# Flying-wing camera drone for hire

**Who it is for**
- A rental firm that lends aircraft to surveyors, inspectors and search teams. Crews change weekly, handle the aircraft roughly and fly from stubble and gravel.
- They need a long look at the ground, by day and by heat, without a runway.

**What it is**
- An electric flying wing of 2 m span, with a stabilised camera turret and a landing parachute.

**Flight**
- 3 hours on one charge, cruising at 60 km/h or more
- 6 kg at most at take-off, with 0.9 kg allowed for the payload
- Withstands 4 g in gusts and pull-ups

**Camera**
- Day and thermal pictures, sent live to the ground
- Turns all the way round without stopping, and looks from 15° below the horizon to straight down

**Launch and landing**
- Starts from the firm's elastic catapults: 300 N in all, through two 6 mm pins on arms that set 250 to 350 mm apart
- Comes down at 7.5 m/s or less; the camera must not take the landing
- The parachute must still open after the main battery fails
- The motor must not be able to start during a battery change

**Handling**
- No packed piece over 1 m × 0.7 m
- Wings go on and off by hand, and fit any aircraft of the fleet
- Charges on the firm's six-cell lithium chargers (21.6 V nominal)

**Environment**
- 0 to 40 °C, full sun, dew and spray

**Making it**
- 150 aircraft a year
- The maker is a small plastics, woodwork and machining shop. It has no composite lay-up and no injection moulding.

---

**What 6 kg and three hours leave me**

At 6 kg and 4 g the wing lifts 6 × 9.81 × 4 = 235 N. Each outer panel has about 27% of the 0.53 m² area, so it carries 64 N some 0.30 m outside its joint: 19 N m. The catapult gives 150 N to each side.

For endurance I take a six-cell lithium-ion pack of 22 Ah: 21.6 × 22 = 475 Wh. At my design mass of 5.25 kg the aircraft takes 130 W, but its pieces add up to nearer 5.7 kg, and then it takes 144 W. Three hours of that use 432 Wh, which is all that cells of 5 Ah would hold; cells of 5.5 Ah leave 43 Wh for climb and reserve. The pack weighs about 1.8 kg, a third of the design mass, so it also sets the balance. A tailless wing needs its weight forward. The pack lies across the body directly behind the nose, which should put the balance point 5% of the mean chord ahead of the neutral point.

The propeller therefore pulls from the nose. A tail propeller would keep clear of the camera's view, but moving 0.24 kg of motor and blades back by 0.57 m shifts the balance by 0.24 × 570 / 5.25 = 26 mm, more than the whole margin. It would also turn beside the parachute lines.

**Coming down on its back**

The turret reaches 106 mm below the chord plane and stands about 74 mm out of the belly. Landing upright needs legs longer than that, or a turret that retracts. The turret is 108 mm tall and the body there is about 72 mm deep, so it can't retract. I turn the problem over: the battery, payload and parachute bays open downward, the canopy leaves through a belly door, and the aircraft hangs and lands inverted on its crown.

Two bridle legs start from steel lugs at station 212, measured aft of the nose face, and two from the bulkhead at 401.5. The balance point lies between them. The pack rests on the door alone, in a 220 × 83 mm bay with no rim under it, so it drops out when the latch turns. A sprung pilot chute then pulls out the 2.8 m² canopy. The door folds back 184.6° onto the belly, out of the way of the lines. The fins at the wing joints rise 40 mm, under the crown's 47 mm.

**A wing that comes apart**

One joint on the centreline would make two pieces already 1 m long, and would cut through the battery. Two joints at 255 mm leave a 508 mm centre and two panels. A loose carbon tube, 20 × 16 × 844 mm, crosses the body and enters both panels. Its section modulus is 464 mm³, so 19 N m gives 41 MPa. A 6 mm carbon pin 116 mm behind it takes torsion, and a hook-and-loop strip stops each panel from sliding off. The servo plug joins as the panel slides home.

Without lay-up, the skins are vacuum-formed ABS, 1 mm thick, trimmed on a router. Forming needs only simple tools, which suits 150 sets a year. Thicker shells without a frame in the panels are tempting, but 1.06 m² of skin weighs 1.1 kg per millimetre; a second millimetre takes 5.25 kg to 6.2 kg, even if it saves the panels' 0.15 kg or so of plywood. So thin skins are bonded to a frame of laser-cut 3 mm plywood, varnished against damp. Ribs, spar and hinge web are half-lapped, so they set each other's positions. Carbon caps of 10 × 1 mm run along the spar. Where the tube's socket ends they carry 10.5 N m over 19 mm of depth: about 55 MPa, and 57 MPa at their outer faces.

The launch hooks are 1.9 mm stainless steel, bolted to the bay walls. The pin pulls 37.5 mm below two bolts 36 mm apart, so each bolt carries some 173 N, or 19 MPa of bearing on the plywood. I want that proof-pulled.

**Elevons and propeller**

Each elevon is two ABS skins on a plywood web, hung on aramid tape that also seals the gap. At 34 m/s its area of 0.0134 m² and chord of 37 mm, with a hinge coefficient of 0.3, need about 0.10 N m. Through a 13 mm arm and a 15 mm horn the servo sees 0.09 N m, against 0.25 N m rated. Its ±24° gives the elevon ±20°.

In cruise the drive takes about 110 W at the design mass and 124 W at 5.7 kg. At perhaps 6,000 rpm that is at most 0.20 N m; the direct-drive motor is rated for 0.55 N m. It stands in a turned aluminium cup, inside a phenolic sleeve that keeps its heat from the ABS. The 13 × 8 inch blades fold. At 10,000 rpm each pulls about 886 N. Between the 8 mm root and the yoke's ears that bends the 3 mm pivot screw by 443 × 3.55 = 1,570 N mm, or 590 MPa, so I specify class 12.9 with a plain shank.

**The camera on soft feet**

Pan and tilt each use the same design of joint: a frameless motor, two thin ball bearings and a magnetic encoder in a turned housing. A slip ring in the hollow pan shaft allows endless turning. For the pan I take a solid cylinder of 0.53 kg and 51 mm radius, and reach 120°/s in 0.05 s: 0.00069 × 42 = 0.029 N m, against 0.05 N m rated. Tilt carries less. The turret's shells are printed in ASA, which stands sun, and the cameras sit on an aluminium lid that leads their heat out of the camera housing. Four gel mounts of 6 N/mm carry roughly 0.66 kg at about 30 Hz, far below the propeller's 100 Hz.

**Wires, assembly and repair**

The power board feeds motor, servos, avionics and payload. Servo leads run behind the spars, and heavy leads have plugs within reach of a hatch. Both elevon leads and the latch's have three cores, and with like plugs they could be swapped at the board. So the contacts stand 3.96 mm apart in the right elevon's plug, 3 mm in the left's and 2.5 mm in the latch's, and none fits another's socket. A belly switch breaks both the throttle line and the latch's supply. A backup cell powers the latch if the main battery fails, and the latch servo then runs to its open position.

The centre frame is glued together first, then set into the lower skin and closed with the upper one. Each panel frame sets on a master joiner, so that panels interchange. Motor, controller, board and turret go in afterwards, the way they come out for repair. The propeller goes on last.

**Against the brief**

- **Span:** met, 2 m.
- **Mass:** to be weighed. The design mass is 5.25 kg, but an estimate piece by piece comes nearer 5.7 kg. The turret's estimated 0.66 kg is inside 0.9 kg.
- **Endurance:** not shown yet, even with warm cells. At the same trim the drive takes 110 × (5.7 / 5.25)^1.5 = 124 W, and with 20 W for the rest three hours take 432 of the pack's 475 Wh. That rests on my estimate of 110 W, and at 6 kg only 12 Wh would be left. At the pack's 45 A each cell gives 11.3 A, so the cells' data sheet must show 12 A, and 72 g at most. To be tested at 0 °C too, where cells give less: a tenth less would use up the reserve. If the measured power is higher or the cold cells fall short, the pack needs lagging or the airframe less weight.
- **Cruise:** the wing trims at 19 m/s, 68 km/h; to be tested.
- **4 g:** at 41 and 57 MPa joiner and caps are lightly stressed, as such carbon bears several hundred; the glued panel is to be load-tested.
- **Camera:** it turns endlessly and tilts from 10° to 130° below the horizon. Dead ahead the target is missed: above about 20° below the horizon the day camera's line of sight crosses the propeller disc, and above about 16° the thermal one's. A smaller propeller would clear the view but cost endurance: is 20° dead ahead enough for you?
- **Live picture:** transmitter fitted; range to be tested.
- **Catapult:** the 7 mm throats, 309 mm apart, take the pins; strength to be tested.
- **Descent:** at 6 kg and a drag coefficient of 0.8, 6.5 m/s; to be tested. The crown then takes ½ × 6 × 6.5² = 127 J. That it stands this isn't shown: I have to work out the shock, and whether the crown needs a pad.
- **Camera clear of the ground:** the aircraft comes down with the turret on top; to be tested in wind, which could drag it over, and on rough ground.
- **Parachute without main power, motor locked out:** the parachute's backup is provided, to be tested; the motor's lock isn't met yet. A crew can forget to release the belly switch, so a second one, which opens with the battery hatch, must break the throttle line too; it isn't in the model yet.
- **Packing:** met. The joiner is 844 mm long, each panel 776 × 360 mm and the centre 633 × 508 mm.
- **Wings by hand:** met. Interchange is to be checked on the master joiner.
- **Charger:** met, six cells in series.
- **Heat and spray:** to be tested. The video transmitter may reach 75 °C on a 40 °C day, which its data sheet must allow, and the hatch seals stop spray only. Water can still enter by the nose and the 3 mm gap round the turret, so the bare power board needs a coating.
- **Volume and shop:** the hours of bonding for 150 a year are not costed. Nothing made here needs injection moulding or lay-up. Glass tape set in epoxy would need it, so inside the leading edges a vacuum-formed ABS strip, 18 mm wide and 0.5 mm thick, is glued over the skins' seam. It shares the panel's load test.

Some weak spots remain. A battery change means six screws. The motor brakes but doesn't choose where the blades stop: folded upright, a tip stands about 59 mm above the shaft line and can touch ground before the crown. To park the blades level the drive needs a position sensor, which the model lacks. A lead can still be wired wrongly to its plug, so the control check before flight is compulsory. Some printed turret covers will need a hole eased by hand.

The model that follows doesn't have a smaller propeller. If 20° dead ahead isn't enough for you, its size and its cost in endurance have to be worked out, so I hold back the release for your answer.

design.py (build123d, millimetres) builds the pieces and their assembly, and ends with product, the parts list, where each made piece names the folder of its shop programs. Its other words: bodies: what moves as one, the first standing still; joins: how the copies of a body hold; joints: a tree, each at 0 in the pose drawn; after: joints that move first; holds_by: the pair that keeps a setting, or hand, or load; stops: copies that meet at the end of a range; loops: pins that close a linkage; springs: their two ends; cables: drawn only; order: each copy with the way it comes from, and how far; show: about six seconds of the product at work; comes_out: pulls right out; yearly: how many are made in a year; spec: the ratings, loads, sizes and flows of such a product; drives: what moves each axis; tools: tool points with their payload; balances: it walks, flies, swims or balances. Part 1 of 4:

FILE: design.py
"""Flying-wing survey drone of 2 m span, with a stabilised camera turret and a landing parachute."""

import functools
import math
from bisect import bisect

from build123d import *


# x runs to the right wing, y forward and z up. A station is a distance aft of the nose face; heights count from the chord plane.
UPPER, LOWER = 1, -1
RIGHT, LEFT = 1, -1
HANDS = (RIGHT, LEFT)

# ---- Planform
HALF_SPAN, JOINT_X = 1000, 255
APEX = 64.5  # station at which the two leading edges would meet
SWEEP_IN, SWEEP_OUT, SWEEP_X, SWEEP_BLEND = 16, 22.7, 480, 220
TAIL, TAIL_X, TAIL_ANGLE = 596, 152, 44
KINK_X, KINK_R, TRAIL_SWEEP = 323, 25, 5.6
TIP_RAKE = 12  # degrees
NOSE_R, NOSE_LIP, NOSE_BLEND = 30, 5, 1250
NOSE_SCREW_S, NOSE_SCREW_ANGLES, NOSE_SCREW_ROOM = 48, (45, 135, 225, 315), 6.4

# ---- Skins. Shape numbers from nose to tail give a wing 11% thick and a body 80 mm deep, so reflexed that it trims level at 19 m/s
WING_SECTION = {UPPER: (0.14, 0.22, 0.185, 0.115, 0.05), LOWER: (0.14, 0.08, 0.11, 0.145, 0.17)}
BODY_SECTION = {UPPER: (0.265, 0.245, 0.2, 0.19, 0.04), LOWER: (0.265, 0.12, 0.145, 0.21, 0.21)}
BODY_X = 105  # from here the body's section fades into the wing's
WALL = 1
RIM = 0.1  # a glue line
SEAM, TRAIL_SEAM = 0.09, 0.12  # half of that between the skins, at the leading and at the trailing edge
SWELL = 0.1  # what a formed and painted skin gains outside; screw heads and horns sit on it
EDGE = WALL + TRAIL_SEAM
TOOL_DRAFT, SKIRT = 5, (0.6, 1.8, 4, 7)  # the forming tool runs on past the chord plane
TRIM_R = 2.5  # the router's inside corners
PILOT = 1.75  # for 2.2 mm thread-forming screws
LIP, LIP_ROOM = (18, 0.5), 13  # a formed strip laps the leading edge's seam inside, and the ribs stop behind it
CENTRE_LIP_X, PANEL_LIP_X = (34, 250), (263, 974)

# ---- Panel joints and fins
FIN_T = 2
FIN_FOOT, FIN_TIPS, FIN_END = 335, {UPPER: 430, LOWER: 450}, 514.5
FIN_HEIGHT, FIN_DEPTH = 40, 88  # over and under the chord plane; the upper fin stays below the crown, on which the aircraft lands
STRIP_X, STRIP_S, STRIP_SIZE = 252, 224, (102, 20, 2)
JOINER_S, JOINER_Z, JOINER_D, JOINER_BORE, JOINER_L = 234, 2.8, 20, 16, 844
SLEEVE_D, PIN_D, PIN_BUSH_D, TUBE_PLAY = 22, 6, 8, 0.1
PIN_S, PIN_Z, PIN_GRIP = 350, 0.5, 30
ROOT_PLUG_S, ROOT_PLUG_Z, ROOT_PLUG = 285, 3, (16, 8)

# ---- Plywood frame
PLY, GLUE, SLOT_PLAY, FRAME_WEB = 3, 0.15, 0.2, 6
CENTRE_RIB_X, ROOT_RIB_X = JOINT_X - (FIN_T + PLY) / 2, JOINT_X + (FIN_T + PLY) / 2
KINK_RIB_X, SOCKET_RIB_X, SERVO_RIB_X, MIDDLE_RIB_X = 321.5, 424, 673.5, 806
SPAR_S, SPAR_SWEEP, CAP = 221.5, 20.4, (10, 1)  # its station at the socket rib, just ahead of the socket; carbon caps run along both its edges
SADDLE_X, SADDLE_HEIGHT = (373, 418), 14
BAY_X = 152
BAY_HALF = BAY_X - PLY / 2
BAY_WAYS = ((256, 13, 8), (272, 3, 8), (304, 0, 9), (350, 8, 8), (366, 6, 8))  # station, height and diameter of the bay walls' cable holes
CHUTE_BAY = (110, 403, 486)  # half width, first and last station; its walls are flush with the door's clear opening
CHUTE_WALL_X, CHUTE_END_S, CHUTE_END_TAB = CHUTE_BAY[0] + PLY / 2, CHUTE_BAY[2] + PLY / 2, (-3, 10)
FRONT_S, MAIN_S, REAR_S, TAIL_WALL_S = 118.5, JOINER_S + (SLEEVE_D + PLY) / 2 + 0.1, CHUTE_BAY[1] - PLY / 2, 530
BULKHEAD_TABS = {FRONT_S: (0, 10), MAIN_S: (-12, 10), REAR_S: (0, 18), TAIL_WALL_S: (-4, 6)}  # height and width
KEEL_S, KEEL_TAB = 57, 16
DECK_Z, DECK_TABS, DECK_CORNER_S, TAB = 22, (280, 335), 380, 20
SHELF_Z, SHELF_S, SHELF_TABS = -8, (256, 376), (268, 335)

# ---- Elevons and their servos. u runs outboard along the hinge and v forward, both from the horn
ELEVON_X, ELEVON_GAP = (575, 938), 1
HORN_X, HORN_S, HINGE_SWEEP, HINGE_Z = 637, 420.8, 7.2, 2.6
HINGE_GAP, HINGE_RELIEF, HINGE_STRIP = 0.6, 3, (12, 0.3)  # the relief is under the wing
WING_WEB_V, ELEVON_WEB_V = 3.5, -4.5
HORN_SCREWS, HORN_ARM, HORN_BLOCK = (-10.5, -21.5), 15, 9
SERVO_V, SERVO_Z, SERVO_ARM, SERVO_TRAVEL = 74, 0.5, 13, 24
SERVO_CASE, SERVO_LUG_U, SERVO_LUGS, SERVO_LUG_T = (31, 30, 10), -17, 45, 2
COVER, COVER_GAP, COVER_SEAT_Z = 55, 0.3, 9.4
ARM_SLOT = (3, 20)
CLEVIS_L, CLEVIS_D, CLEVIS_PIN, ROD_L = 16, 5, 1.5, 56
SERVO_PLUG, SERVO_PLUG_U = (8, 2.8, 11), -29  # each half of the connector under the cover

# ---- Propeller drive. Its pieces stand along z, forward from the nose face
NOSE_SLEEVE_BORE, NOSE_SLEEVE_END = 53, 64
CUP_L, CUP_FLOOR, CUP_BORE, CUP_NECK, CUP_NECK_S, CUP_PLAY = 54, 3, 50, 45, 42, 0.2
CUP_VENTS, CUP_VENT_D, CUP_VENT_R = 8, 8, 18
CUP_EDGE_R = 4
MOTOR_D, MOTOR_L, MOTOR_SHAFT, MOTOR_PILOT, MOTOR_PCD, PHASE_LEAD = 42, 50, 5, 14, 25, 2.6
HUB_D, HUB_Z, STUD_D, STUD_END, SET_SCREW_Z = 28, (2, 16), 8, 37, 7
YOKE, YOKE_SLOT, YOKE_SLOT_X, PIVOT_X, DRIVE_PIN_X = (49, 14, 9), 8.2, 14.3, 20, 9
PIVOT_Z = HUB_Z[1] + YOKE[2] / 2
BLADE_ROOT, BLADE_FOLD, BLADE_SCREW = 8, 73.2, (20, 13)  # the pivot screw's length and plain shank
# radius, chord, thickness, pitch angle and forward lean of a 13 x 8 inch blade
BLADE = ((20, 7.6, 7, 40, 0), (27, 7.8, 6.5, 42, 1.5), (35, 15, 5, 42, 6), (45, 26, 4, 36, 9), (60, 29, 3.4, 28, 8.5), (80, 29, 2.8, 22, 6.5),
         (100, 26.5, 2.3, 18, 4.5), (120, 23, 1.9, 15, 2), (140, 18, 1.5, 13, -0.5), (155, 12.5, 1.1, 12, -2.5), (165, 4, 0.7, 11, -3.5))

# ---- Openings in the belly: half width, first and last station, corner radius
HATCH_GAP, LEDGE_LAP, LEDGE_IN, LEDGE_END_IN, DOOR_LEDGE_IN, LEDGE_T = 0.5, 6, 12, 6, 5, 2.6
BATTERY_HATCH, PAYLOAD_HATCH, DOOR = (144, 128, 231, 16), (144, 244, 376, 16), (CHUTE_BAY[0] + DOOR_LEDGE_IN, CHUTE_BAY[1] - DOOR_LEDGE_IN, 507, 10)
GASKET_W, GASKET_T, GASKET_ROOM = 3, 1.5, 1
HATCH_SCREW_X, HATCH_SCREW_IN = {BATTERY_HATCH: (100, 0, -100), PAYLOAD_HATCH: (114, 38, -38, -114)}, 8.3
DOOR_NOTCH, KNUCKLE_R, KNUCKLE_X, DOOR_PIN = (31, 7.5), 4, (8, 22, 30), (3, 60)
DOOR_FRAME_T, KNUCKLE_BORE, KEEPER_SCREW_X = 2.5, DOOR_PIN[0] + 0.2, 4.5
DOOR_DROP, DOOR_SWING = 1.8, 184.6  # the hinge's axis lies under the belly, so that the door folds right back out of the canopy's way
SPRING_WIRE, SPRING_R, SPRING_TURNS, SPRING_PITCH, SPRING_LEG, SPRING_FREE = 0.9, 4.8, 13, 1, 15, 215
PILOT_CHUTE, PILOT_CHUTE_S, CHUTE_DROP = (60, 10), 452, 60  # packed; the pack is clear of its bay after this drop
BRIDLE_D, BRIDLE_X, BRIDLE_NOTCH, REAR_LEG = 2, 85, 6, (55, -12)
LATCH_S, LATCH_Z = REAR_S - PLY / 2 - SERVO_CASE[2] / 2, -17
FINGER, FINGER_SCREWS, KEEPER_S = (16, 9, 3), 10, (404, 412, 420)
HOOK_T, HOOK_BOLTS, HOOK_BOLT_Z, HOOK_S, HOOK_THROAT = 1.9, (142, 178), -8, (164, 186), (174, -42, -49)  # the throat's station, roof and floor
LUG_X, LUG_EYE, LUG_BOLT = BAY_X + (PLY + HOOK_T) / 2, (212, -33), (196, -12)  # the balance point lies between the bridle's front and rear legs
PITOT_X, PITOT_S, PITOT_Z, PITOT_L, PITOT_D, PITOT_MAST, NIPPLE_D, NIPPLE_PITCH = 205, 320, -40, 70, 4, 7, 2.5, 4
SWITCH_X, SWITCH_S, SWITCH_D, SWITCH_L = 200, 396, 12, 16
DRAIN_X, DRAIN_S, DRAIN_D = 8, 113, 4

# ---- Battery and avionics. The battery lies right forward: that puts the balance point 5% of the mean chord ahead of the neutral point
BATTERY, BATTERY_S, BATTERY_Z = (260, 74, 44), 122, -19.6
TRAY_Z, TRAY_S, TRAY_END, TRAY_TAB_S, TRAY_FINGER = BATTERY_Z + BATTERY[2], 129, 203, 181, (42, 12)
TRAY_RIB_X, TRAY_RIB_S, TRAY_RIB_TAB = 70, 160, (32, 8)
STRAP_X, STRAP = 85, (20, 1.5)
BACKUP_X, BACKUP_S, BACKUP_T, BACKUP_STRAP_X, BACKUP_STRAP = (98, 133), (366, 386), 10, 114, (10, 1.5)
PAD, PAD_X = (20, 28, BATTERY_S - FRONT_S - PLY / 2), 63
XT60, XT60_L, LEAD_PITCH = (15.6, 8.2), (14, 8), 7.2  # the lengths are those of the socket and of the plug's grip
POWER_WAY, POWER_PLUG = (100, -17), (-3, BATTERY_S + BATTERY[1] + XT60[1] / 2, -11)
MOTOR_PLUG = (TRAY_RIB_X - PLY / 2 - XT60[0] / 2, 212, 33.5)
BOARD, BOARD_X, BOARD_S, BOARD_HOLES, STANDOFF = (66, 100, 1.6), 99, 312, (56, 90), 8
BOARD_Z = DECK_Z - STANDOFF
# the power board's terminals, in its own coordinates
TERMINALS = {"battery": (BOARD_X - POWER_WAY[0], 40), "motor": (17, 27), "throttle": (28, 30), "autopilot": (28, 9), "left servo": (28, -10), "latch": (28, -22), "payload": (28, -33),
             "right servo": (-28, 12), "airspeed": (-28, -2), "video": (-28, -15), "arming": (-28, -25.5), "backup": (-28, -36.6)}
AVIONICS_X, AVIONICS_TRAY, AVIONICS_MOUNTS = -99, (62, 100), (48, 86)
DAMPER_D, DAMPER_H, DAMPER_THREAD, DAMPER_STUD, BALL_NECK = 15, 15, 5, 6, 6
TEE_NUT_FLANGE, TEE_NUT_BARREL = (15, 1.1), (5.3, 2.8)
AVIONICS_Z = DECK_Z - DAMPER_H - PLY
SPREADER, SPREADER_S, SPREADER_Z = (146, 40, 1.21), 324, 1
SPREADER_WAYS, SPREADER_RELIEF = BAY_WAYS[2:], 3  # its holes are wider than the wall's, so that the cables bear on wood only
VIDEO_T = 11.5
VIDEO_X = BAY_HALF - SPREADER[2] - VIDEO_T  # the transmitter's inboard face
VIDEO_END_X = VIDEO_X + 6  # its data and antenna sockets

# ---- Camera turret, about the centre of its ball
TURRET_S, TURRET_Z, TURRET_R, TURRET_TOP, TURRET_WALL = 310, -56, 51, 58, 1.5
PAYLOAD_SQUARE, PAYLOAD_PLATE_T = 80, 1.9
DRUM_R, DRUM_HALF, DRUM_FACE, ARM_IN, ARM_OUT, LID_T = 50, 19, 42, 20, 24, 4
TILT_POSE, TILT_RANGE, STOP_R, STOP_SPARE = -45, (-130, -10), 30, 1.5
WINDOW_D, WINDOW_T, WINDOW_Z, WINDOW_GASKET_T, APERTURE, BEZEL_T, BEZEL_SCREW_X = 20, 2, 12, 1.5, 16, 1.21, 13
ARM_SCREWS, ARM_PEGS, CHEEK_SCREWS = ((36, 47), (-36, 47)), ((22, 52), (-22, 52)), ((32, 30), (-32, 30), (0, -38))
PEG_D, PEG_HOLE, PEG_SLOT, ARM_SCREW_HOLE = 4, 4.2, 5, 2.8
LID_SCREWS, CAMERA_SCREWS, WIRE_WAY_Z = ((-40, 0), (5, 40), (5, -40)), 28, 54
# the joint that both axes share stands along z from its output end
JOINT_D, JOINT_L, JOINT_SPIGOT, JOINT_PCD = 36, 23.4, (21, 2), 27
BEARING, BEARING_LIP, BEARING_SHIM = (12, 18, 4), 1, 0.3  # 6701
STATOR_D, STATOR_BORE, STACK_Z, STACK, WINDING = 32, 20.4, 12, 7, 2.4
FLANGE_D, FLANGE_Z, FLANGE_PCD, SHAFT_BORE, SHAFT_END = 20, (-4, -0.5), 15, 8.6, 21.5
ENCODER_D, ENCODER_T, LEAD_Z, LEAD_HOLE = 33, 1, 20.6, 2.5

DATUM = DRUM_R - TURRET_Z  # height of the chord plane over the lowest point

MIN_Z, MAX_Z = (Align.CENTER, Align.CENTER, Align.MIN), (Align.CENTER, Align.CENTER, Align.MAX)


# ================================================================ The aerodynamic shape

def tan(degrees):
    return math.tan(math.radians(degrees))


def cos(degrees):
    return math.cos(math.radians(degrees))


def sin(degrees):
    return math.sin(math.radians(degrees))


def ramp(v, blend):
    """max(v, 0) with its corner rounded over +-blend."""
    return max(v, 0) if abs(v) >= blend else (v + blend) ** 2 / (4 * blend)


def fade(v, start, end):
    t = min(max((v - start) / (end - start), 0), 1)
    return t * t * (3 - 2 * t)


def crossing(inside, a, b):
    """The place between a (inside) and b (outside) where the test changes."""
    for _ in range(30):
        a, b = ((a + b) / 2, b) if inside((a + b) / 2) else (a, (a + b) / 2)
    return a


KINK_S = TAIL - tan(TAIL_ANGLE) * (KINK_X - TAIL_X)
TIP_S = KINK_S + tan(TRAIL_SWEEP) * (HALF_SPAN - KINK_X)


def leading(x):
    """Station of the leading edge."""
    return APEX + tan(SWEEP_IN) * (2 * ramp(x, 40) - x) + (tan(SWEEP_OUT) - tan(SWEEP_IN)) * ramp(abs(x) - SWEEP_X, SWEEP_BLEND)


def trailing(x, station=TAIL):
    """Station of the trailing edge. Its corners soften toward the front, so that they leave no crease in the skin."""
    soft = 2 + 0.45 * max(TAIL - station, 0)
    corner = ramp(x - TAIL_X, soft) + ramp(-x - TAIL_X, soft)
    return TAIL - tan(TAIL_ANGLE) * corner + (tan(TAIL_ANGLE) + tan(TRAIL_SWEEP)) * ramp(abs(x) - KINK_X, 10 + 0.6 * ramp(KINK_S - 20 - station, 20))


def squared(x, station, side):
    """The square of the outer skin's height: the wing's section, blended into the nose cylinder."""
    front = leading(x)
    chord = trailing(x, station) - front
    t, body = (station - front) / chord, 1 - fade(abs(x), BODY_X, JOINT_X)
    shape = [w + (b - w) * body for w, b in zip(WING_SECTION[side], BODY_SECTION[side])]
    u = min(max(t, 0), 1)
    fullness = sum(a * math.comb(4, k) * u ** k * (1 - u) ** (4 - k) for k, a in enumerate(shape))
    wing = t * (chord * (1 - u) * fullness) ** 2
    nose = NOSE_R ** 2 - EDGE ** 2 - x * x - 0.1 * ramp(station - 105, 35) ** 2
    return EDGE ** 2 + nose + ramp(wing - nose, NOSE_BLEND * fade(station, 30, 72))


def gradient(x, station, side):
    return ((squared(x + 0.05, station, side) - squared(x - 0.05, station, side)) / 0.1, (squared(x, station + 0.05, side) - squared(x, station - 0.05, side)) / 0.1)


def height(x, station, side, inset=0):
    """Height of the skin over the chord plane, or of the face that lies inset under it."""
    q = squared(x, station, side)
    if inset:
        q = q - inset * math.hypot(2 * math.sqrt(q), *gradient(x, station, side)) + inset ** 2 if q > inset ** 2 else 0
    return math.sqrt(max(q, 0))


def spot(x, station, z=0):
    return Vector(x, -station, z)


def nose_station(x):
    """Of the leading edge, with its blend into the nose cylinder."""
    return crossing(lambda station: height(x, station, UPPER) > EDGE, leading(x) + 20, 0)


def on_skin(x, station, side):
    """The plane that touches the skin there, its z pointing out."""
    (across, along), z = gradient(x, station, side), height(x, station, side)
    normal = Vector(-across, along, 2 * side * z).normalized()
    return Plane(spot(x, station, side * z), x_dir=Vector(0, 1, 0).cross(normal), z_dir=normal)


def arch(start, end, side, inset, count):
    """One section of a half body between two points: the skin's curve, which runs on past the chord plane as a skirt."""
    places = [start + (end - start) * ((1 - math.cos(math.pi * k / count)) / 2) for k in range(count + 1)]
    points = [p + Vector(0, 0, side * max(height(p.X, -p.Y, side, inset), TRAIL_SEAM)) for p in places]
    skirt = lambda p, q: [p + (p - q).normalized() * (drop * tan(TOOL_DRAFT)) - Vector(0, 0, side * (drop + inset / 2)) for drop in SKIRT]
    points = [*skirt(start, end)[::-1], *points, *skirt(end, start)]
    return Wire([Edge.make_spline(points, parameters=list(range(len(points)))), Edge.make_line(points[-1], points[0])])


def spaced(first, last, count, step):
    """So many places from first to last, whose distances follow step(place)."""
    fine, run = [first + (last - first) * k / 600 for k in range(601)], [0]
    for a, b in zip(fine, fine[1:]):
        run.append(run[-1] + 1 / step((a + b) / 2))
    marks = [(min(bisect(run, r := run[-1] * k / (count - 1)), 600), r) for k in range(count)]
    return [fine[i] - (fine[i] - fine[i - 1]) * (run[i] - r) / (run[i] - run[i - 1]) for i, r in marks]


def overrun(inset):
    """The trimming allowance behind the trailing edge."""
    return 3.5 if inset else 2


def half_width(station, side, inset):
    """Of the centre body, which is lofted a little past the joints."""
    limit = JOINT_X + 45
    rear = TAIL_X + (TAIL - station + overrun(inset) / cos(TAIL_ANGLE)) / tan(TAIL_ANGLE)
    front = crossing(lambda x: height(x, min(station, 160), side, inset) > EDGE - inset, 0, limit + 20)
    return limit - ramp(limit - front, 20) - ramp(limit - rear, 20)


@functools.cache
def centre_body(side, inset=0):
    """Half of the centre section with its nose, lofted from front to tail; with an inset, the room inside."""
    step = lambda s: (9 - 5 * fade(s, 20, 55) + 10 * fade(s, 70, 130)) / math.hypot(1, (half_width(s + 1, side, 0) - half_width(s - 1, side, 0)) / 2)
    return Solid.make_loft([arch(spot(-(w := half_width(s, side, inset)), s), spot(w, s), side, inset, 44) for s in spaced(-NOSE_LIP, TAIL + overrun(inset), 80, step)])


@functools.cache
def panel_body(side, inset=0):
    """Half of the right panel, lofted from a little inside its root to a little past its tip."""
    sections = []
    for x in spaced(JOINT_X - 25, HALF_SPAN + 15, 44, lambda x: min(7 + 0.2 * max(x - KINK_X, 0), 30)):
        nose = leading(x) + (inset and crossing(lambda d: height(x, leading(x) + d, side, inset) > TRAIL_SEAM, 1.3 * inset, inset))
        tail = trailing(x) + overrun(inset) * math.hypot(1, trailing(x + 0.5) - trailing(x - 0.5))
        sections.append(arch(spot(x, nose), spot(x, tail), side, inset, 24))
    return Solid.make_loft(sections)


# ================================================================ Outlines in plan

def hinge_frame(hand=RIGHT):
    """On the chord plane over the horn: x along the hinge to the right, y forward."""
    return Pos(hand * HORN_X, -HORN_S) * Rot(0, 0, -hand * HINGE_SWEEP)


def in_hinge_frame(u, v, z=0, hand=RIGHT):
    return (hinge_frame(hand) * Pos(hand * u, v, z)).position


def hinge_station(x, v):
    return HORN_S + (x - HORN_X) * tan(HINGE_SWEEP) - v / cos(HINGE_SWEEP)


def polygon(points, rounded=None):
    """A face through points; rounded gives the radius at some of them."""
    face = Face(Wire.make_polygon([Vector(*p) for p in points]))
    for k, radius in (rounded or {}).items():
        face = face.fillet_2d(radius, [face.vertices().sort_by_distance(Vector(*points[k]))[0]])
    return face if face.normal_at().Z > 0 else -face


def plan(points, rounded=None):
    return polygon([(x, -s) for x, s in points], rounded)


def rounded_box(x, y, width, length, radius):
    corners = [(x + i * width / 2, y + j * length / 2) for i, j in ((1, 1), (-1, 1), (-1, -1), (1, -1))]
    return polygon(corners, dict.fromkeys(range(4), radius))


def disc(x, y, d):
    return Face(Wire.make_circle(d / 2, Plane((x, y, 0))))


def opening(size, grow=0):
    half, first, last, radius = size
    return rounded_box(0, -(first + last) / 2, 2 * (half + grow), last - first + 2 * grow, radius + grow)


def ring(size, outer, inner):
    return Face(opening(size, outer).outer_wire(), [opening(size, inner).outer_wire()])


def door_outline(grow):
    """The door, or with a gap its opening; each has a notch for the hinge, and the opening two for the bridle."""
    (half, first, last, radius), (notch, depth) = DOOR, DOOR_NOTCH
    half, first, last, floor = half + grow, first - grow, last + grow, last + (depth if grow else -depth)
    inner, outer = (BRIDLE_X + way * BRIDLE_NOTCH / 2 for way in (-1, 1))
    bridle = [(inner, first, 0), (inner, first - BRIDLE_NOTCH, TRIM_R), (outer, first - BRIDLE_NOTCH, TRIM_R), (outer, first, 0)] if grow else []
    right = [*bridle, (half, first, radius + grow), (half, last, radius + grow), (notch, last, 0), (notch, floor, TRIM_R)]
    corners = [*right, *((-x, s, r) for x, s, r in right[::-1])]
    return plan([corner[:2] for corner in corners], {k: corner[2] for k, corner in enumerate(corners) if corner[2]})


def centre_outline():
    x = JOINT_X - FIN_T / 2 - RIM
    right = [(x, NOSE_LIP + RIM), (x, trailing(x)), (TAIL_X, TAIL)]
    return plan([*right, *((-x, s) for x, s in right[::-1])])


def panel_outline():
    root, (inner, outer) = JOINT_X + FIN_T / 2 + RIM, (ELEVON_X[0] - ELEVON_GAP, ELEVON_X[1] + ELEVON_GAP)
    front = leading(root) - 5
    return plan([(root, front), (root, trailing(root)), (KINK_X, KINK_S), (inner, trailing(inner)), (inner, hinge_station(inner, HINGE_GAP)), (outer, hinge_station(outer, HINGE_GAP)),
                 (outer, trailing(outer)), (HALF_SPAN, TIP_S), (HALF_SPAN - (TIP_S - front) * tan(TIP_RAKE), front)], {2: KINK_R, 4: TRIM_R, 5: TRIM_R})


def elevon_outline(side):
    v = -HINGE_GAP if side == UPPER else -HINGE_RELIEF
    return plan([*((x, hinge_station(x, v)) for x in ELEVON_X), *((x, trailing(x)) for x in ELEVON_X[::-1])])


def panel_cutout(side):
    """The servo cover's opening above, the arm's slot below."""
    if side == UPPER:
        return hinge_frame() * rounded_box(SERVO_LUG_U, SERVO_V, COVER + 2 * COVER_GAP, COVER + 2 * COVER_GAP, 4 + COVER_GAP)
    return hinge_frame() * rounded_box(0, SERVO_V, *ARM_SLOT, 1.3)


def belly_cutouts():
    hooks = [rounded_box(hand * LUG_X, -sum(HOOK_S) / 2, 3, HOOK_S[1] - HOOK_S[0] + 3, 1.3) for hand in HANDS]
    lugs = [rounded_box(hand * LUG_X, -LUG_EYE[0], 3, 15, 1.3) for hand in HANDS]
    holes = [*(disc(hand * DRAIN_X, -DRAIN_S, DRAIN_D) for hand in HANDS), disc(PITOT_X, -PITOT_S, PITOT_MAST + 0.2), disc(SWITCH_X, -SWITCH_S, SWITCH_D + 0.6)]
    return [*hooks, *lugs, *holes, opening(BATTERY_HATCH, HATCH_GAP), opening(PAYLOAD_HATCH, HATCH_GAP), door_outline(HATCH_GAP)]


def turret_hole():
    return disc(0, -TURRET_S, 2 * TURRET_R + 6)


def prism(outline, side):
    return Solid.extrude(outline, (0, 0, 60 * side))


def draped(body, outline, side):
    """The patch of a body's skin that an outline covers."""
    return (body & prism(outline, side)).faces().filter_by(GeomType.BSPLINE).sort_by(SortBy.AREA)[-1]


def layer(patch, start, end):
    """A solid that follows a patch, between two heights over it."""
    return Solid.extrude(Pos(0, 0, start) * patch, (0, 0, end - start))


def pin_at(plane, d, start, end):
    return Solid.make_cylinder(d / 2, end - start, plane.offset(start))


def mirrored(part):
    with BuildPart() as other:
        add(part)
        mirror(about=Plane.YZ, mode=Mode.REPLACE)
    return other.part


# ================================================================ Formed skins

def nose_screw_planes(side=None):
    ways = [Vector(cos(a), 0, sin(a)) for a in NOSE_SCREW_ANGLES if side is None or side * sin(a) > 0]
    return [Plane(spot(0, NOSE_SCREW_S) + way * NOSE_R, x_dir=(0, 1, 0), z_dir=way) for way in ways]


def hatch_screw_planes(size):
    return [on_skin(x, s, LOWER) for s in (size[1] + HATCH_SCREW_IN, size[2] - HATCH_SCREW_IN) for x in HATCH_SCREW_X[size]]


def keeper_screw_planes():
    return [on_skin(hand * KEEPER_SCREW_X, sum(KEEPER_S[1:]) / 2, LOWER) for hand in HANDS]


def horn_screw_planes(hand=RIGHT):
    """On the elevon's top; the screws lie in the linkage's plane."""
    way = Vector(cos(HINGE_SWEEP), -hand * sin(HINGE_SWEEP))
    skins = [on_skin(p.X, -p.Y, UPPER).offset(SWELL) for p in (in_hinge_frame(0, v, 0, hand) for v in HORN_SCREWS)]
    return [Plane(p.origin, x_dir=way, z_dir=p.z_dir - way * p.z_dir.dot(way)) for p in skins]


def shell(body, side, outline, cutouts=(), holes=()):
    with BuildPart() as skin:
        add(body(side))
        add(Pos(0, 0, -side * SKIRT[1]) * prism(outline, side), mode=Mode.INTERSECT)
        add(body(side, WALL), mode=Mode.SUBTRACT)
        split(bisect_by=Plane.XY.offset(side * SEAM), keep=Keep.TOP if side == UPPER else Keep.BOTTOM)
        if cutouts or holes:
            add([*(Pos(0, 0, -side) * prism(c, side) for c in cutouts), *holes], mode=Mode.SUBTRACT)
    return skin.part


def make_upper_centre_skin():
    return shell(centre_body, UPPER, centre_outline(), holes=[pin_at(p, NOSE_SCREW_ROOM, -3, 2) for p in nose_screw_planes(UPPER)])


def make_lower_centre_skin():
    return shell(centre_body, LOWER, centre_outline(), belly_cutouts(), [pin_at(p, NOSE_SCREW_ROOM, -3, 2) for p in nose_screw_planes(LOWER)])


@functools.cache
def panel_skin(side):
    return shell(panel_body, side, panel_outline(), [panel_cutout(side)])


def make_right_upper_skin():
    return panel_skin(UPPER)


def make_right_lower_skin():
    return panel_skin(LOWER)


def make_left_upper_skin():
    return mirrored(panel_skin(UPPER))


def make_left_lower_skin():
    return mirrored(panel_skin(LOWER))


@functools.cache
def elevon_skin(side):
    return shell(panel_body, side, elevon_outline(side), holes=[pin_at(p, 2.4, -12, 2) for p in horn_screw_planes()])


def make_right_elevon_top():
    return elevon_skin(UPPER)


def make_right_elevon_bottom():
    return elevon_skin(LOWER)


def make_left_elevon_top():
    return mirrored(elevon_skin(UPPER))


def make_left_elevon_bottom():
    return mirrored(elevon_skin(LOWER))


def make_battery_hatch():
    return shell(centre_body, LOWER, opening(BATTERY_HATCH), holes=[pin_at(p, 3.4, -3, 2) for p in hatch_screw_planes(BATTERY_HATCH)])


def make_payload_hatch():
    return shell(centre_body, LOWER, opening(PAYLOAD_HATCH), [turret_hole()], [pin_at(p, 3.4, -3, 2) for p in hatch_screw_planes(PAYLOAD_HATCH)])


def make_parachute_door():
    return shell(centre_body, LOWER, door_outline(0), holes=[pin_at(p, 2.4, -3, 2) for p in keeper_screw_planes()])


def lip_section(x):
    """A C inside the leading edge and square to it."""
    station = nose_station(x)
    way = spot(*gradient(x, station, UPPER)).normalized()

    def curve(inset):
        place = lambda d, side: (p := spot(x, station) + way * d) + Vector(0, 0, side * height(p.X, -p.Y, side, inset))
        front = crossing(lambda d: place(d, UPPER).Z > 0, LIP_ROOM, 0)
        nose = spot(x, station) + way * front
        leg = lambda side: [place(crossing(lambda d: (place(d, side) - nose).length < share * LIP[0] / 2, front, LIP_ROOM), side) for share in (0.08, 0.2, 0.4, 0.65, 0.95)]
        return Edge.make_spline([*leg(LOWER)[::-1], nose, *leg(UPPER)], parameters=list(range(11)))

    outer, inner = curve(WALL + RIM), curve(WALL + RIM + LIP[1])
    return Wire([outer, Edge.make_line(outer @ 1, inner @ 1), inner, Edge.make_line(inner @ 0, outer @ 0)])


def leading_lip(ends):
    """Formed like the skins and glued into the lower one's nose, it guides the upper skin and takes its glue"""
    with BuildPart() as lip:
        add(Solid.make_loft([lip_section(x) for x in spaced(*ends, 20, lambda x: min(0.25 * x - 6, 40))]))
    return lip.part


@functools.cache
def make_right_centre_lip():
    return leading_lip(CENTRE_LIP_X)


def make_left_centre_lip():
    return mirrored(make_right_centre_lip())


@functools.cache
def make_right_panel_lip():
    return leading_lip(PANEL_LIP_X)


def make_left_panel_lip():
    return mirrored(make_right_panel_lip())


# ================================================================ Ledges, gaskets and the parachute door's hinge and latch

def belly(outline):
    return draped(centre_body(LOWER, WALL), outline, LOWER)


def hatch_ledge(size):
    """Bonded inside the skin; it is stepped for the gasket, and its bosses stop the hatch."""
    clear = opening((size[0] + LEDGE_IN - LEDGE_END_IN, *size[1:]), -LEDGE_IN)
    with BuildPart() as ledge:
        add(layer(belly(Face(opening(size, LEDGE_LAP).outer_wire(), [clear.outer_wire()])), RIM, LEDGE_T))
        add(layer(belly(opening(size, HATCH_GAP)), -1, GASKET_ROOM), mode=Mode.SUBTRACT)
        add([pin_at(p, 7, -7, -WALL - 0.05) for p in hatch_screw_planes(size)])
        add([pin_at(p, 4, -8, 0) for p in hatch_screw_planes(size)], mode=Mode.SUBTRACT)
    return ledge.part


def make_battery_ledge():
    return hatch_ledge(BATTERY_HATCH)


def make_payload_ledge():
    return hatch_ledge(PAYLOAD_HATCH)


def gasket(size):
    """Sponge strip at its free thickness; the screws squeeze it by a third. It stops spray and rattling only: cooling air runs from the nose to the turret's gap."""
    with BuildPart() as strip:
        add(layer(belly(opening(size)), GASKET_ROOM - GASKET_T, GASKET_ROOM))
        add(prism(ring(size, -1, -1 - GASKET_W), LOWER), mode=Mode.INTERSECT)
    return strip.part


def make_battery_gasket():
    return gasket(BATTERY_HATCH)


def make_payload_gasket():
    return gasket(PAYLOAD_HATCH)


DOOR_AXIS_S = DOOR[2] + HATCH_GAP / 2
DOOR_HINGE = Plane(on_skin(0, DOOR_AXIS_S, LOWER).offset(DOOR_DROP).origin, x_dir=(1, 0, 0), z_dir=-on_skin(0, DOOR_AXIS_S, LOWER).z_dir)  # y forward along the belly, z inward
SPRING_X = SPRING_TURNS * SPRING_PITCH / 2
SPRING_SEAT = SPRING_R - SPRING_WIRE / 2
LEAF, FIXED_LEAF_TOP = (DOOR_DROP + WALL + 0.3, 5.8), 8


def hinge_block(x, y, z):
    """A box between these limits in the door hinge's frame."""
    return DOOR_HINGE * Solid.make_box(abs(x[1] - x[0]), abs(y[1] - y[0]), z[1] - z[0], Plane((min(x), min(y), z[0])))


def hinge_barrel(d, x):
    return DOOR_HINGE * pin_at(Plane.YZ, d, min(x), max(x))


def make_door_ledge():
    middle, outer = KNUCKLE_X[1] + 0.3, KNUCKLE_X[2]
    with BuildPart() as ledge:
        with BuildSketch(mode=Mode.PRIVATE) as outline:
            add(ring(DOOR, LEDGE_LAP, -DOOR_LEDGE_IN))
            with Locations(*((hand * BRIDLE_X, -DOOR[1]) for hand in HANDS)):  # it is led round the bridle's notches
                RectangleRounded(4 * BRIDLE_NOTCH, 23, 3)
                Rectangle(BRIDLE_NOTCH, 2 * BRIDLE_NOTCH, mode=Mode.SUBTRACT)
            add(opening(DOOR, -DOOR_LEDGE_IN), mode=Mode.SUBTRACT)
        add(layer(belly(outline.sketch.face()), RIM, LEDGE_T))
        add(hinge_block((-outer - 8, outer + 8), (-SPRING_LEG - 2, 0), (LEAF[0], FIXED_LEAF_TOP)))
        add(hinge_block((-middle, middle), (-KNUCKLE_R - 0.6, 10), (-1, FIXED_LEAF_TOP + 1)), mode=Mode.SUBTRACT)
        for hand in HANDS:
            add(hinge_barrel(2 * KNUCKLE_R, (hand * (middle + 0.01), hand * outer)))
        add(hinge_barrel(DOOR_PIN[0] + 0.1, (-outer, outer)), mode=Mode.SUBTRACT)
        add(hinge_block((SPRING_X - 1, SPRING_X + 1), (-SPRING_LEG - 3, 0), (SPRING_SEAT, SPRING_SEAT + 2)), mode=Mode.SUBTRACT)  # takes the spring's leg
    return ledge.part


def make_door_frame():
    """Stiffens the door, and carries its knuckles."""
    inner, outer = KNUCKLE_X[:2]
    half, first, last, _ = DOOR
    edge, bar, spine = DOOR_LEDGE_IN + 0.6, 8, 14
    panes = [rounded_box(hand * (half - edge - bar + spine) / 2, -(first + last) / 2 + 5, half - edge - bar - spine, last - first - 2 * (edge + bar) - 10, 6).outer_wire() for hand in HANDS]
    with BuildPart() as frame:
        add(layer(belly(Face(rounded_box(0, -(first + last) / 2 + 2, 2 * (half - edge), last - first - 2 * edge - 4, 5).outer_wire(), panes)), RIM, DOOR_FRAME_T))
        add(hinge_block((-outer, outer), (KNUCKLE_R + 2, SPRING_LEG + 3), LEAF))
        for hand in HANDS:
            add(hinge_block((hand * inner, hand * outer), (0, KNUCKLE_R + 2), LEAF))
            add(hinge_barrel(2 * KNUCKLE_R, (hand * inner, hand * outer)))
        add(hinge_barrel(KNUCKLE_BORE, (-outer, outer)), mode=Mode.SUBTRACT)
        add(hinge_block((-SPRING_X - 0.8, -SPRING_X + 0.8), (0, SPRING_LEG + 1), (SPRING_SEAT, 8)), mode=Mode.SUBTRACT)
        add([pin_at(p, 2.5, -4, 0) for p in keeper_screw_planes()], mode=Mode.SUBTRACT)
    return frame.part


def make_keeper():
    """Stands on the door's frame. The latch finger turns in under its lip, whose ramps draw the door shut. Its back is rounded, and nothing is tied to it."""
    (lip, post, back), under = KEEPER_S, LATCH_Z - 0.8
    foot = lambda s: (-s, DOOR_FRAME_T + 0.02 - height(0, s, LOWER, WALL))
    with BuildPart() as keeper:
        with BuildSketch(Plane.YZ):
            add(polygon([foot(post), foot(back), (-back, under + 3), (-lip, under + 3), (-lip, under + 0.8), (-lip - 2, under), (-post, under)], {2: 2, 6: 0.5}))
        extrude(amount=8, both=True)
        with BuildSketch(Plane.XZ.offset(lip - 1)):
            add([polygon([(hand * 4.5, under), (hand * 8.5, under), (hand * 8.5, under + 1.4)]) for hand in HANDS])
        extrude(amount=post - lip + 0.5, mode=Mode.SUBTRACT)
        add([pin_at(p, PILOT, -14, 0) for p in keeper_screw_planes()], mode=Mode.SUBTRACT)
    return keeper.part


def make_door_spring():
    """In the door hinge's frame: the coil as a plain ring, and a leg on each leaf."""
    with BuildPart() as spring:
        with BuildSketch(Plane.YZ):
            Circle(SPRING_R + 0.5)
            Circle(SPRING_R - 0.5, mode=Mode.SUBTRACT)
        extrude(amount=SPRING_X + 0.5, both=True)
        for way in HANDS:
            add(pin_at(Plane((-way * SPRING_X, 0, SPRING_R), z_dir=(0, way, 0)), SPRING_WIRE, 0, SPRING_LEG))
    return spring.part


def make_latch_finger():
    reach, width, thickness = FINGER
    tail = (FINGER_SCREWS + width) / 2
    with BuildPart() as finger:
        with BuildSketch():
            with Locations((0, (tail - reach) / 2)):
                RectangleRounded(width, tail + reach, 3.5)
            with GridLocations(0, FINGER_SCREWS, 1, 2):
                Circle(1.15, mode=Mode.SUBTRACT)
        extrude(amount=thickness)
    return finger.part


def make_parachute():
    """The packed canopy of 2.8 m2, with its lines. It lies on the door alone and is smaller than the clear opening, so it drops when the door opens."""
    half, first, last = CHUTE_BAY
    outline = lambda grow: opening((half - 0.5, first + 1.6, last - 0.5, 10), grow)
    with BuildPart() as pack:
        add(layer(belly(outline(0)), DOOR_FRAME_T + 0.03, 60))
        add(layer(draped(centre_body(UPPER, WALL), outline(5), UPPER), -1.5, 60), mode=Mode.SUBTRACT)
        add(layer(belly(opening((PILOT_CHUTE[0] / 2 + 1, first - 5, last + 5, 2))), 0, DOOR_FRAME_T + PILOT_CHUTE[1] - 0.2), mode=Mode.SUBTRACT)  # over the latch and the pilot chute
    return pack.part


def make_pilot_chute():
    """Its spring is squeezed flat between door and pack. It jumps into the airflow when the latch lets go, and is tied to the canopy's crown only."""
    return tube(PILOT_CHUTE[0], 0, PILOT_CHUTE[1], 2)


# ================================================================ Ribs, spars and bulkheads: flat, with x along the plate and y up

def upright(x, station, angle, hand=RIGHT):
    """The place of a plate that runs from that point at an angle aft of the span."""
    way = Vector(hand * cos(angle), -sin(angle))
    return Location(Plane(spot(hand * x, station), x_dir=way, z_dir=way.cross(Vector(0, 0, 1))))


def arcs(points):
    trios = zip(points[::2], points[1::2], points[2::2])
    return [Edge.make_line(a, c) if abs((b - a).cross(c - a).Z) < 0.004 * (c - a).length else Edge.make_three_point_arc(a, b, c) for a, b, c in trios]


def section(line, first, last, above=WALL + GLUE, below=WALL + GLUE, thickness=PLY, count=24, least=1.2):
    """What fits inside the skins along a line (x, station, angle), between two distances along it."""
    x, station, angle = line
    reach = lambda d, side: min(height(x + d * cos(angle) - t * sin(angle), station + d * sin(angle) + t * cos(angle), side, above if side == UPPER else below) for t in (-thickness / 2, thickness / 2))
    fits = lambda d: reach(d, UPPER) > least / 4 and reach(d, LOWER) > least
    middle = max((first + (last - first) * k / 40 for k in range(41)), key=lambda d: reach(d, LOWER))
    first, last = (end if fits(end) else crossing(fits, middle, end) for end in (first, last))
    places = [first + (last - first) * (1 - math.cos(math.pi * k / count)) / 2 for k in range(count + 1)]
    places[1::2] = [(a + b) / 2 for a, b in zip(places[::2], places[2::2])]
    low, high = [Vector(d, -reach(d, LOWER)) for d in places], [Vector(d, reach(d, UPPER)) for d in places[::-1]]
    face = Face(Wire([*arcs(low), Edge.make_line(low[-1], high[0]), *arcs(high), Edge.make_line(high[-1], low[0])]))
    return face if face.normal_at().Z > 0 else -face


def window(line, first, last, web=FRAME_WEB):
    face = section(line, first, last, WALL + web, WALL + web, count=2, least=-1)
    return face.fillet_2d(2, face.vertices())


def block(x, y, width, length):
    return Pos(x, y) * Face.make_rect(width, length)


def slot(x, y, width, length):
    return block(x, y, width + SLOT_PLAY, length + SLOT_PLAY)


def plate(outline, tabs=(), holes=(), thickness=PLY):
    with BuildPart() as flat:
        with BuildSketch():
            add(outline)
            for tab in tabs:
                add(tab)
            for hole in holes:
                add(hole, mode=Mode.SUBTRACT)
        extrude(amount=thickness / 2, both=True)
    return flat.part


def rib_line(x):
    return (x, 0, 90)


def rib(x, last=TAIL, nose=LIP_ROOM):
    return section(rib_line(x), leading(x) + nose, min(last, trailing(x)))


def tube_hole(station, z, d):
    return disc(station, z, d + 0.2)


def root_holes(tube, pin):
    return [tube_hole(JOINER_S, JOINER_Z, tube), tube_hole(PIN_S, PIN_Z, pin), slot(ROOT_PLUG_S, ROOT_PLUG_Z, *ROOT_PLUG)]


def make_centre_rib():
    """With the panel off, the units of the outer bay come out through its oblong window."""
    line = rib_line(CENTRE_RIB_X)
    return plate(rib(CENTRE_RIB_X, nose=0), holes=[*root_holes(SLEEVE_D, PIN_BUSH_D), *(slot(s, SHELF_Z + PLY / 2, TAB, PLY) for s in SHELF_TABS[:1]), window(line, 165, 208), rounded_box(319, 5, 42, 20, 3), window(line, 368, 402, 5)])


ELEVON_RIB_X = (ELEVON_X[0] - ELEVON_GAP - PLY / 2, ELEVON_X[1] + ELEVON_GAP + PLY / 2)
HINGE_RIBS = (ELEVON_RIB_X[0], SERVO_RIB_X, MIDDLE_RIB_X, ELEVON_RIB_X[1])
SPAR_RIBS = (ROOT_RIB_X, KINK_RIB_X, SOCKET_RIB_X, *HINGE_RIBS)
SPAR_LINE = (SOCKET_RIB_X, SPAR_S, SPAR_SWEEP)
UNDER_CAP = WALL + CAP[1] + 2 * RIM


def web_line(v):
    p = in_hinge_frame(0, v)
    return (p.X, -p.Y, HINGE_SWEEP)


def station_on(line, x):
    return line[1] + (x - line[0]) * tan(line[2])


def half_lap(line, x, side):
    """The slot in which a swept plate crosses the rib at x: the rib's is open to the upper side, the plate's to the lower."""
    station, angle = station_on(line, x), line[2]
    middle = (height(x, station, UPPER) - height(x, station, LOWER)) / 2
    return slot(station if side == UPPER else (x - line[0]) / cos(angle), middle + side * 20, PLY / cos(angle) + PLY * tan(angle), 40)


def cap_notch(x, side):
    half = CAP[0] / 2 / cos(SPAR_SWEEP) + PLY / 2 * tan(SPAR_SWEEP) + SLOT_PLAY
    floor = [(s, side * min(height(x + t, s, side, UNDER_CAP) for t in (-PLY / 2, PLY / 2))) for s in (station_on(SPAR_LINE, x) - half, station_on(SPAR_LINE, x) + half)]
    return polygon([*floor, *((s, z + side * 5) for s, z in floor[::-1])])


def panel_rib(x, *holes, nose=LIP_ROOM):
    """Every rib is half-lapped with the spar, and those along the elevon with the hinge web too, so that the frame sets itself true."""
    last = hinge_station(x - PLY / 2, WING_WEB_V - PLY / 2) if x in HINGE_RIBS[1:-1] else TAIL
    laps = [half_lap(line, x, UPPER) for line, ribs in ((SPAR_LINE, SPAR_RIBS), (web_line(WING_WEB_V), HINGE_RIBS)) if x in ribs]
    notches = [cap_notch(x, side) for side in (UPPER, LOWER) if x in SPAR_RIBS[1:-1]]
    return plate(rib(x, last, nose), holes=[*laps, *notches, *holes])


def make_root_rib():
    line = rib_line(ROOT_RIB_X)
    return panel_rib(ROOT_RIB_X, *root_holes(SLEEVE_D, PIN_D), window(line, 180, 210, 8), window(line, 303, 335), window(line, 368, 402, 5), nose=0)


def make_kink_rib():
    return panel_rib(KINK_RIB_X, tube_hole(JOINER_S, JOINER_Z, SLEEVE_D), tube_hole(PIN_S, PIN_Z, PIN_D), window(rib_line(KINK_RIB_X), 268, 332))


def make_socket_rib():
    """Shuts the socket's end."""
    return panel_rib(SOCKET_RIB_X, window(rib_line(SOCKET_RIB_X), 275, 355, 5))


def make_elevon_rib():
    return panel_rib(ELEVON_RIB_X[0], window(rib_line(ELEVON_RIB_X[0]), 305, 375, 4))


def make_servo_rib():
    return panel_rib(SERVO_RIB_X, window(rib_line(SERVO_RIB_X), 337, 380, 4))


def make_middle_rib():
    return panel_rib(MIDDLE_RIB_X)


def make_outer_rib():
    return panel_rib(ELEVON_RIB_X[1])


TIP_LINE = (HALF_SPAN - (PLY / 2 + 0.1) / cos(TIP_RAKE), TIP_S, -90 - TIP_RAKE)


def make_tip_rib():
    return plate(section(TIP_LINE, 0, 100, least=0.5))


def between(line, x0, x1):
    """The distances along a swept plate at which it butts against two ribs' faces."""
    lean = PLY / 2 * tan(line[2]) + 0.02
    return (x0 - line[0]) / cos(line[2]) + lean, (x1 - line[0]) / cos(line[2]) - lean

def lapped(line, ribs, **sizes):
    """A swept plate that runs through these ribs."""
    return plate(section(line, *between(line, ribs[0] - PLY / 2, ribs[-1] + PLY / 2), **sizes), holes=[half_lap(line, x, LOWER) for x in ribs])


def make_spar():
    """In one piece from the root rib to the outer rib; it runs beside the socket for that tube's whole length."""
    return lapped(SPAR_LINE, SPAR_RIBS, above=UNDER_CAP, below=UNDER_CAP)


@functools.cache
def spar_cap(side):
    """Carbon strip between spar and skin. At 4 g the socket rib's station carries 10.5 N m, which is 57 MPa in the caps without any help from the skins."""
    ends, half = (SPAR_RIBS[0] + PLY / 2 + RIM, SPAR_RIBS[-1] - PLY / 2 - RIM), CAP[0] / 2 / cos(SPAR_SWEEP)
    corner = lambda x, aft, depth: spot(x, s := station_on(SPAR_LINE, x) + aft, side * height(x, s, side, WALL + RIM / 2 + depth))
    corners = ((-half, 0), (half, 0), (half, CAP[1]), (-half, CAP[1]))
    with BuildPart() as cap:
        add(Solid.make_loft([Wire.make_polygon([corner(x, *c) for c in corners]) for x in spaced(*ends, 16, math.sqrt)]))
    return cap.part


def make_right_upper_cap():
    return spar_cap(UPPER)


def make_right_lower_cap():
    return spar_cap(LOWER)


def make_left_upper_cap():
    return mirrored(spar_cap(UPPER))


def make_left_lower_cap():
    return mirrored(spar_cap(LOWER))


def make_socket_saddle():
    """A wedge that is bonded between the spar and the socket's end; the left one is the same, turned over."""
    spar = [(x, station_on(SPAR_LINE, x) + (PLY / 2 + RIM) / cos(SPAR_SWEEP)) for x in SADDLE_X]
    with BuildPart() as saddle:
        with BuildSketch():
            add(plan([*spar, *((x, JOINER_S - SLEEVE_D / 2 + 2) for x in SADDLE_X[::-1])]))
        extrude(amount=SADDLE_HEIGHT / 2, both=True)
        add(pin_at(across(-JOINER_S, 0), SLEEVE_D + 2 * RIM, *SADDLE_X), mode=Mode.SUBTRACT)
    return saddle.part


UNDER_STRIP = WALL + HINGE_STRIP[1] + GLUE


def make_hinge_web():
    return lapped(web_line(WING_WEB_V), HINGE_RIBS, above=UNDER_STRIP, count=8)


def make_elevon_web():
    line = web_line(ELEVON_WEB_V)
    return plate(section(line, *between(line, *ELEVON_X), above=UNDER_STRIP, count=8))


HORN_LINE = (HORN_X, HORN_S, 90 + HINGE_SWEEP)


def horn_block_blank():
    return plate(section(HORN_LINE, HINGE_STRIP[0] / 2 + 0.1, 26, thickness=HORN_BLOCK, count=2, least=0.3), thickness=HORN_BLOCK)


def make_horn_block():
    with BuildPart() as insert:
        add(horn_block_blank())
        add([pin_at(horn_screw_plane(k, upright(*HORN_LINE)), 2.4, -12, 2) for k in range(2)], mode=Mode.SUBTRACT)
    return insert.part


def horn_screw_plane(k, frame):
    """A horn screw's plane in another frame that shares the linkage's plane."""
    local = frame.inverse() * Location(horn_screw_planes()[k])
    return Plane(local)


def make_fin():
    """Clamped in the joint: the wing's section, and the fin over and under its rear."""
    line = rib_line(JOINT_X)
    wing = section(line, leading(JOINT_X) - 5, trailing(JOINT_X) - 1, 0, 0, thickness=FIN_T, least=0.8)
    blade = polygon([(FIN_FOOT, 6), (FIN_FOOT, -6), (FIN_TIPS[LOWER], -FIN_DEPTH), (FIN_END, -FIN_DEPTH), (trailing(JOINT_X), 0), (trailing(JOINT_X), FIN_HEIGHT), (FIN_TIPS[UPPER], FIN_HEIGHT)],
                    {2: 25, 3: 5, 4: 20, 5: 10, 6: 25})
    holes = [tube_hole(JOINER_S, JOINER_Z, JOINER_D), tube_hole(PIN_S, PIN_Z, PIN_D), rounded_box(ROOT_PLUG_S, ROOT_PLUG_Z, ROOT_PLUG[0] + 1, ROOT_PLUG[1] + 1, 1.2), window(line, 160, 212, 5), window(line, 303, 335, 5), window(line, 366, 420, 3)]
    return plate(wing, [blade], holes, FIN_T)


def make_bay_wall():
    line = rib_line(BAY_X)
    slots = [*(slot(s, z, PLY, width) for s, (z, width) in BULKHEAD_TABS.items()), slot(TRAY_TAB_S, TRAY_Z + PLY / 2, TAB, PLY),
             *(slot(s, DECK_Z + PLY / 2, TAB, PLY) for s in DECK_TABS), *(slot(s, SHELF_Z + PLY / 2, TAB, PLY) for s in SHELF_TABS)]
    ways = [disc(*way) for way in BAY_WAYS]
    bolts = [disc(*LUG_BOLT, 3.2), *(disc(s, HOOK_BOLT_Z, 3.2) for s in HOOK_BOLTS)]
    return plate(rib(BAY_X, nose=6), holes=[*slots, *ways, *bolts, tube_hole(JOINER_S, JOINER_Z, SLEEVE_D), rounded_box(165, 12, 46, 16, 7), window(line, 412, 490, 4)])


ON_LEDGE = WALL + LEDGE_T + RIM


def bulkhead(station, holes=(), below=WALL + GLUE, above=WALL + GLUE):
    z, width = BULKHEAD_TABS[station]
    return plate(section((0, station, 0), -BAY_HALF, BAY_HALF, above, below, count=40), [block(0, z, 2 * BAY_HALF + 2 * PLY, width)], holes)


def make_front_bulkhead():
    """With the battery out, the motor's plugs and its controller are reached through the large opening. Its sill keeps spray in the nose, which is drained."""
    vents = [rounded_box(hand * 118, 0, 38, 18, 8) for hand in HANDS]
    fingers = [slot(hand * TRAY_FINGER[0], TRAY_Z + PLY / 2, TRAY_FINGER[1], PLY) for hand in HANDS]
    return bulkhead(FRONT_S, [slot(0, 0, PLY, KEEL_TAB), rounded_box(27.5, -2, 45, 36, 4), rounded_box(12, 37, 21, 30, 4), *vents, *fingers], WALL + 0.1, WALL + 0.1)


def make_main_bulkhead():
    """The XT60 sockets pass through their leads' ways, so that the power board comes out with its leads."""
    ways = [rounded_box(50, MOTOR_PLUG[2], 28, 10, 2), rounded_box(*POWER_WAY, 22, 10, 2), *(rounded_box(x, -18, 36, 10, 4) for x in (-50, 0, 50))]
    return bulkhead(MAIN_S, [*ways, *(slot(hand * TRAY_RIB_X, TRAY_RIB_TAB[0], PLY, TRAY_RIB_TAB[1]) for hand in HANDS)], ON_LEDGE)


def parachute_wall_slots(station):
    z, width = BULKHEAD_TABS[station]
    return [slot(hand * CHUTE_WALL_X, z, PLY, width) for hand in HANDS]


def make_rear_bulkhead():
    """The parachute bay's front wall; the latch servo is on its other side. The bridle's rear legs are tied through it, and the front legs pass under it."""
    bolts = [disc(hand * SERVO_LUGS / 2, LATCH_Z - SERVO_LUG_U, 2.7) for hand in HANDS]
    bridle = [cut for hand in HANDS for cut in (disc(hand * REAR_LEG[0], REAR_LEG[1], 2 * BRIDLE_D), rounded_box(hand * BRIDLE_X, -24, BRIDLE_NOTCH, 10, 2.5))]
    return bulkhead(REAR_S, [*bolts, *bridle, *parachute_wall_slots(REAR_S), rounded_box(0, LATCH_Z - 8, 2 * FINGER[0] + 6, 20, 2)], ON_LEDGE)


def make_tail_bulkhead():
    return bulkhead(TAIL_WALL_S, parachute_wall_slots(TAIL_WALL_S))


def make_parachute_wall():
    tabs = [block(s + way, BULKHEAD_TABS[s][0], PLY + 2, BULKHEAD_TABS[s][1]) for s, way in ((REAR_S, 1), (TAIL_WALL_S, -1))]
    outline = section(rib_line(CHUTE_WALL_X), REAR_S + PLY / 2, TAIL_WALL_S - PLY / 2, below=ON_LEDGE, count=8)
    return plate(outline, tabs, [slot(CHUTE_END_S, CHUTE_END_TAB[0], PLY, CHUTE_END_TAB[1])])


def make_parachute_bulkhead():
    """Keeps the pack off the door's hinge and spring."""
    half, (z, width) = CHUTE_BAY[0], CHUTE_END_TAB
    return plate(section((0, CHUTE_END_S, 0), -half, half, below=WALL + 4, count=8), [block(0, z, 2 * (half + PLY), width)])


def make_keel():
    """Its tongue is bonded in the nose sleeve, and so ties the drive to the front bulkhead."""
    shoulder = NOSE_SLEEVE_END + RIM
    tabs = [block((KEEL_S + shoulder + 1) / 2, 0, shoulder + 1 - KEEL_S, NOSE_SLEEVE_BORE - SLOT_PLAY), block(FRONT_S - 1, 0, PLY + 2, KEEL_TAB)]
    return plate(section(rib_line(0), shoulder, FRONT_S - PLY / 2, WALL + 0.2, WALL + 0.2, count=8), tabs)


def make_launch_hook():
    """One on each bay wall. It opens aft, and the catapult carriage's pin leaves it 100 mm outboard of the turret and below the bridle's eye."""
    (first, last), (throat, roof, floor), tail = HOOK_S, HOOK_THROAT, HOOK_BOLTS[0] - 6
    top, under, bottom = HOOK_BOLT_Z + 6, HOOK_BOLT_Z - 6, floor - 5
    outline = [(tail, top), (tail, under), (first, under), (first, floor + 3), (first + 8, bottom), (last, bottom), (last, floor), (throat, floor), (throat, roof), (last, roof + 4), (last, top)]
    return plate(polygon(outline, {0: 3, 1: 3, 2: 3, 3: 6, 4: 6, 5: 2, 6: 2, 7: 3, 8: 3, 10: 3}), holes=[disc(s, HOOK_BOLT_Z, 3.4) for s in HOOK_BOLTS], thickness=HOOK_T)


def make_bridle_lug():
    """Rings the sleeve and is bolted to the bay wall; its eye stands out of the belly."""
    (s, z), (bolt_s, bolt_z), r = LUG_EYE, LUG_BOLT, SLEEVE_D / 2 + 4
    outline = [(s + 6, z - 6), (s + 6, bolt_z - 5), (JOINER_S + r, JOINER_Z - r), (JOINER_S + r, JOINER_Z + r), (JOINER_S - r, JOINER_Z + r), (bolt_s - 5, bolt_z + 4), (bolt_s - 5, bolt_z - 5),
               (s - 6, bolt_z - 5), (s - 6, z - 6)]
    return plate(polygon(outline, {0: 5.5, 1: 4, 2: 12, 3: 14, 4: 10, 5: 4, 6: 4, 7: 3, 8: 5.5}), holes=[tube_hole(JOINER_S, JOINER_Z, SLEEVE_D + 0.2), disc(s, z, 5), disc(*LUG_BOLT, 3.4)], thickness=HOOK_T)


def make_battery_tray():
    """Tabbed into both bay walls and the front bulkhead, and backed by two ribs. The straps run through its slots."""
    right, (finger_x, finger) = [(STRAP_X + 15, TRAY_S), (BAY_HALF, TRAY_S + 34), (BAY_HALF, TRAY_END)], TRAY_FINGER
    front, strap_s = FRONT_S - PLY / 2, BATTERY_S + BATTERY[1] + 1
    tabs = [block(0, -TRAY_TAB_S, 2 * BAY_HALF + 2 * PLY, TAB), *(block(hand * finger_x, -(front + TRAY_S + 1) / 2, finger, TRAY_S + 1 - front) for hand in HANDS)]
    slots = [cut for hand in HANDS for cut in (slot(hand * TRAY_RIB_X, -TRAY_RIB_S, PLY, TAB), slot(hand * STRAP_X, -strap_s, STRAP[0] + 0.4, 2))]
    return plate(plan([*right, *((-x, s) for x, s in right[::-1])]), tabs, slots)
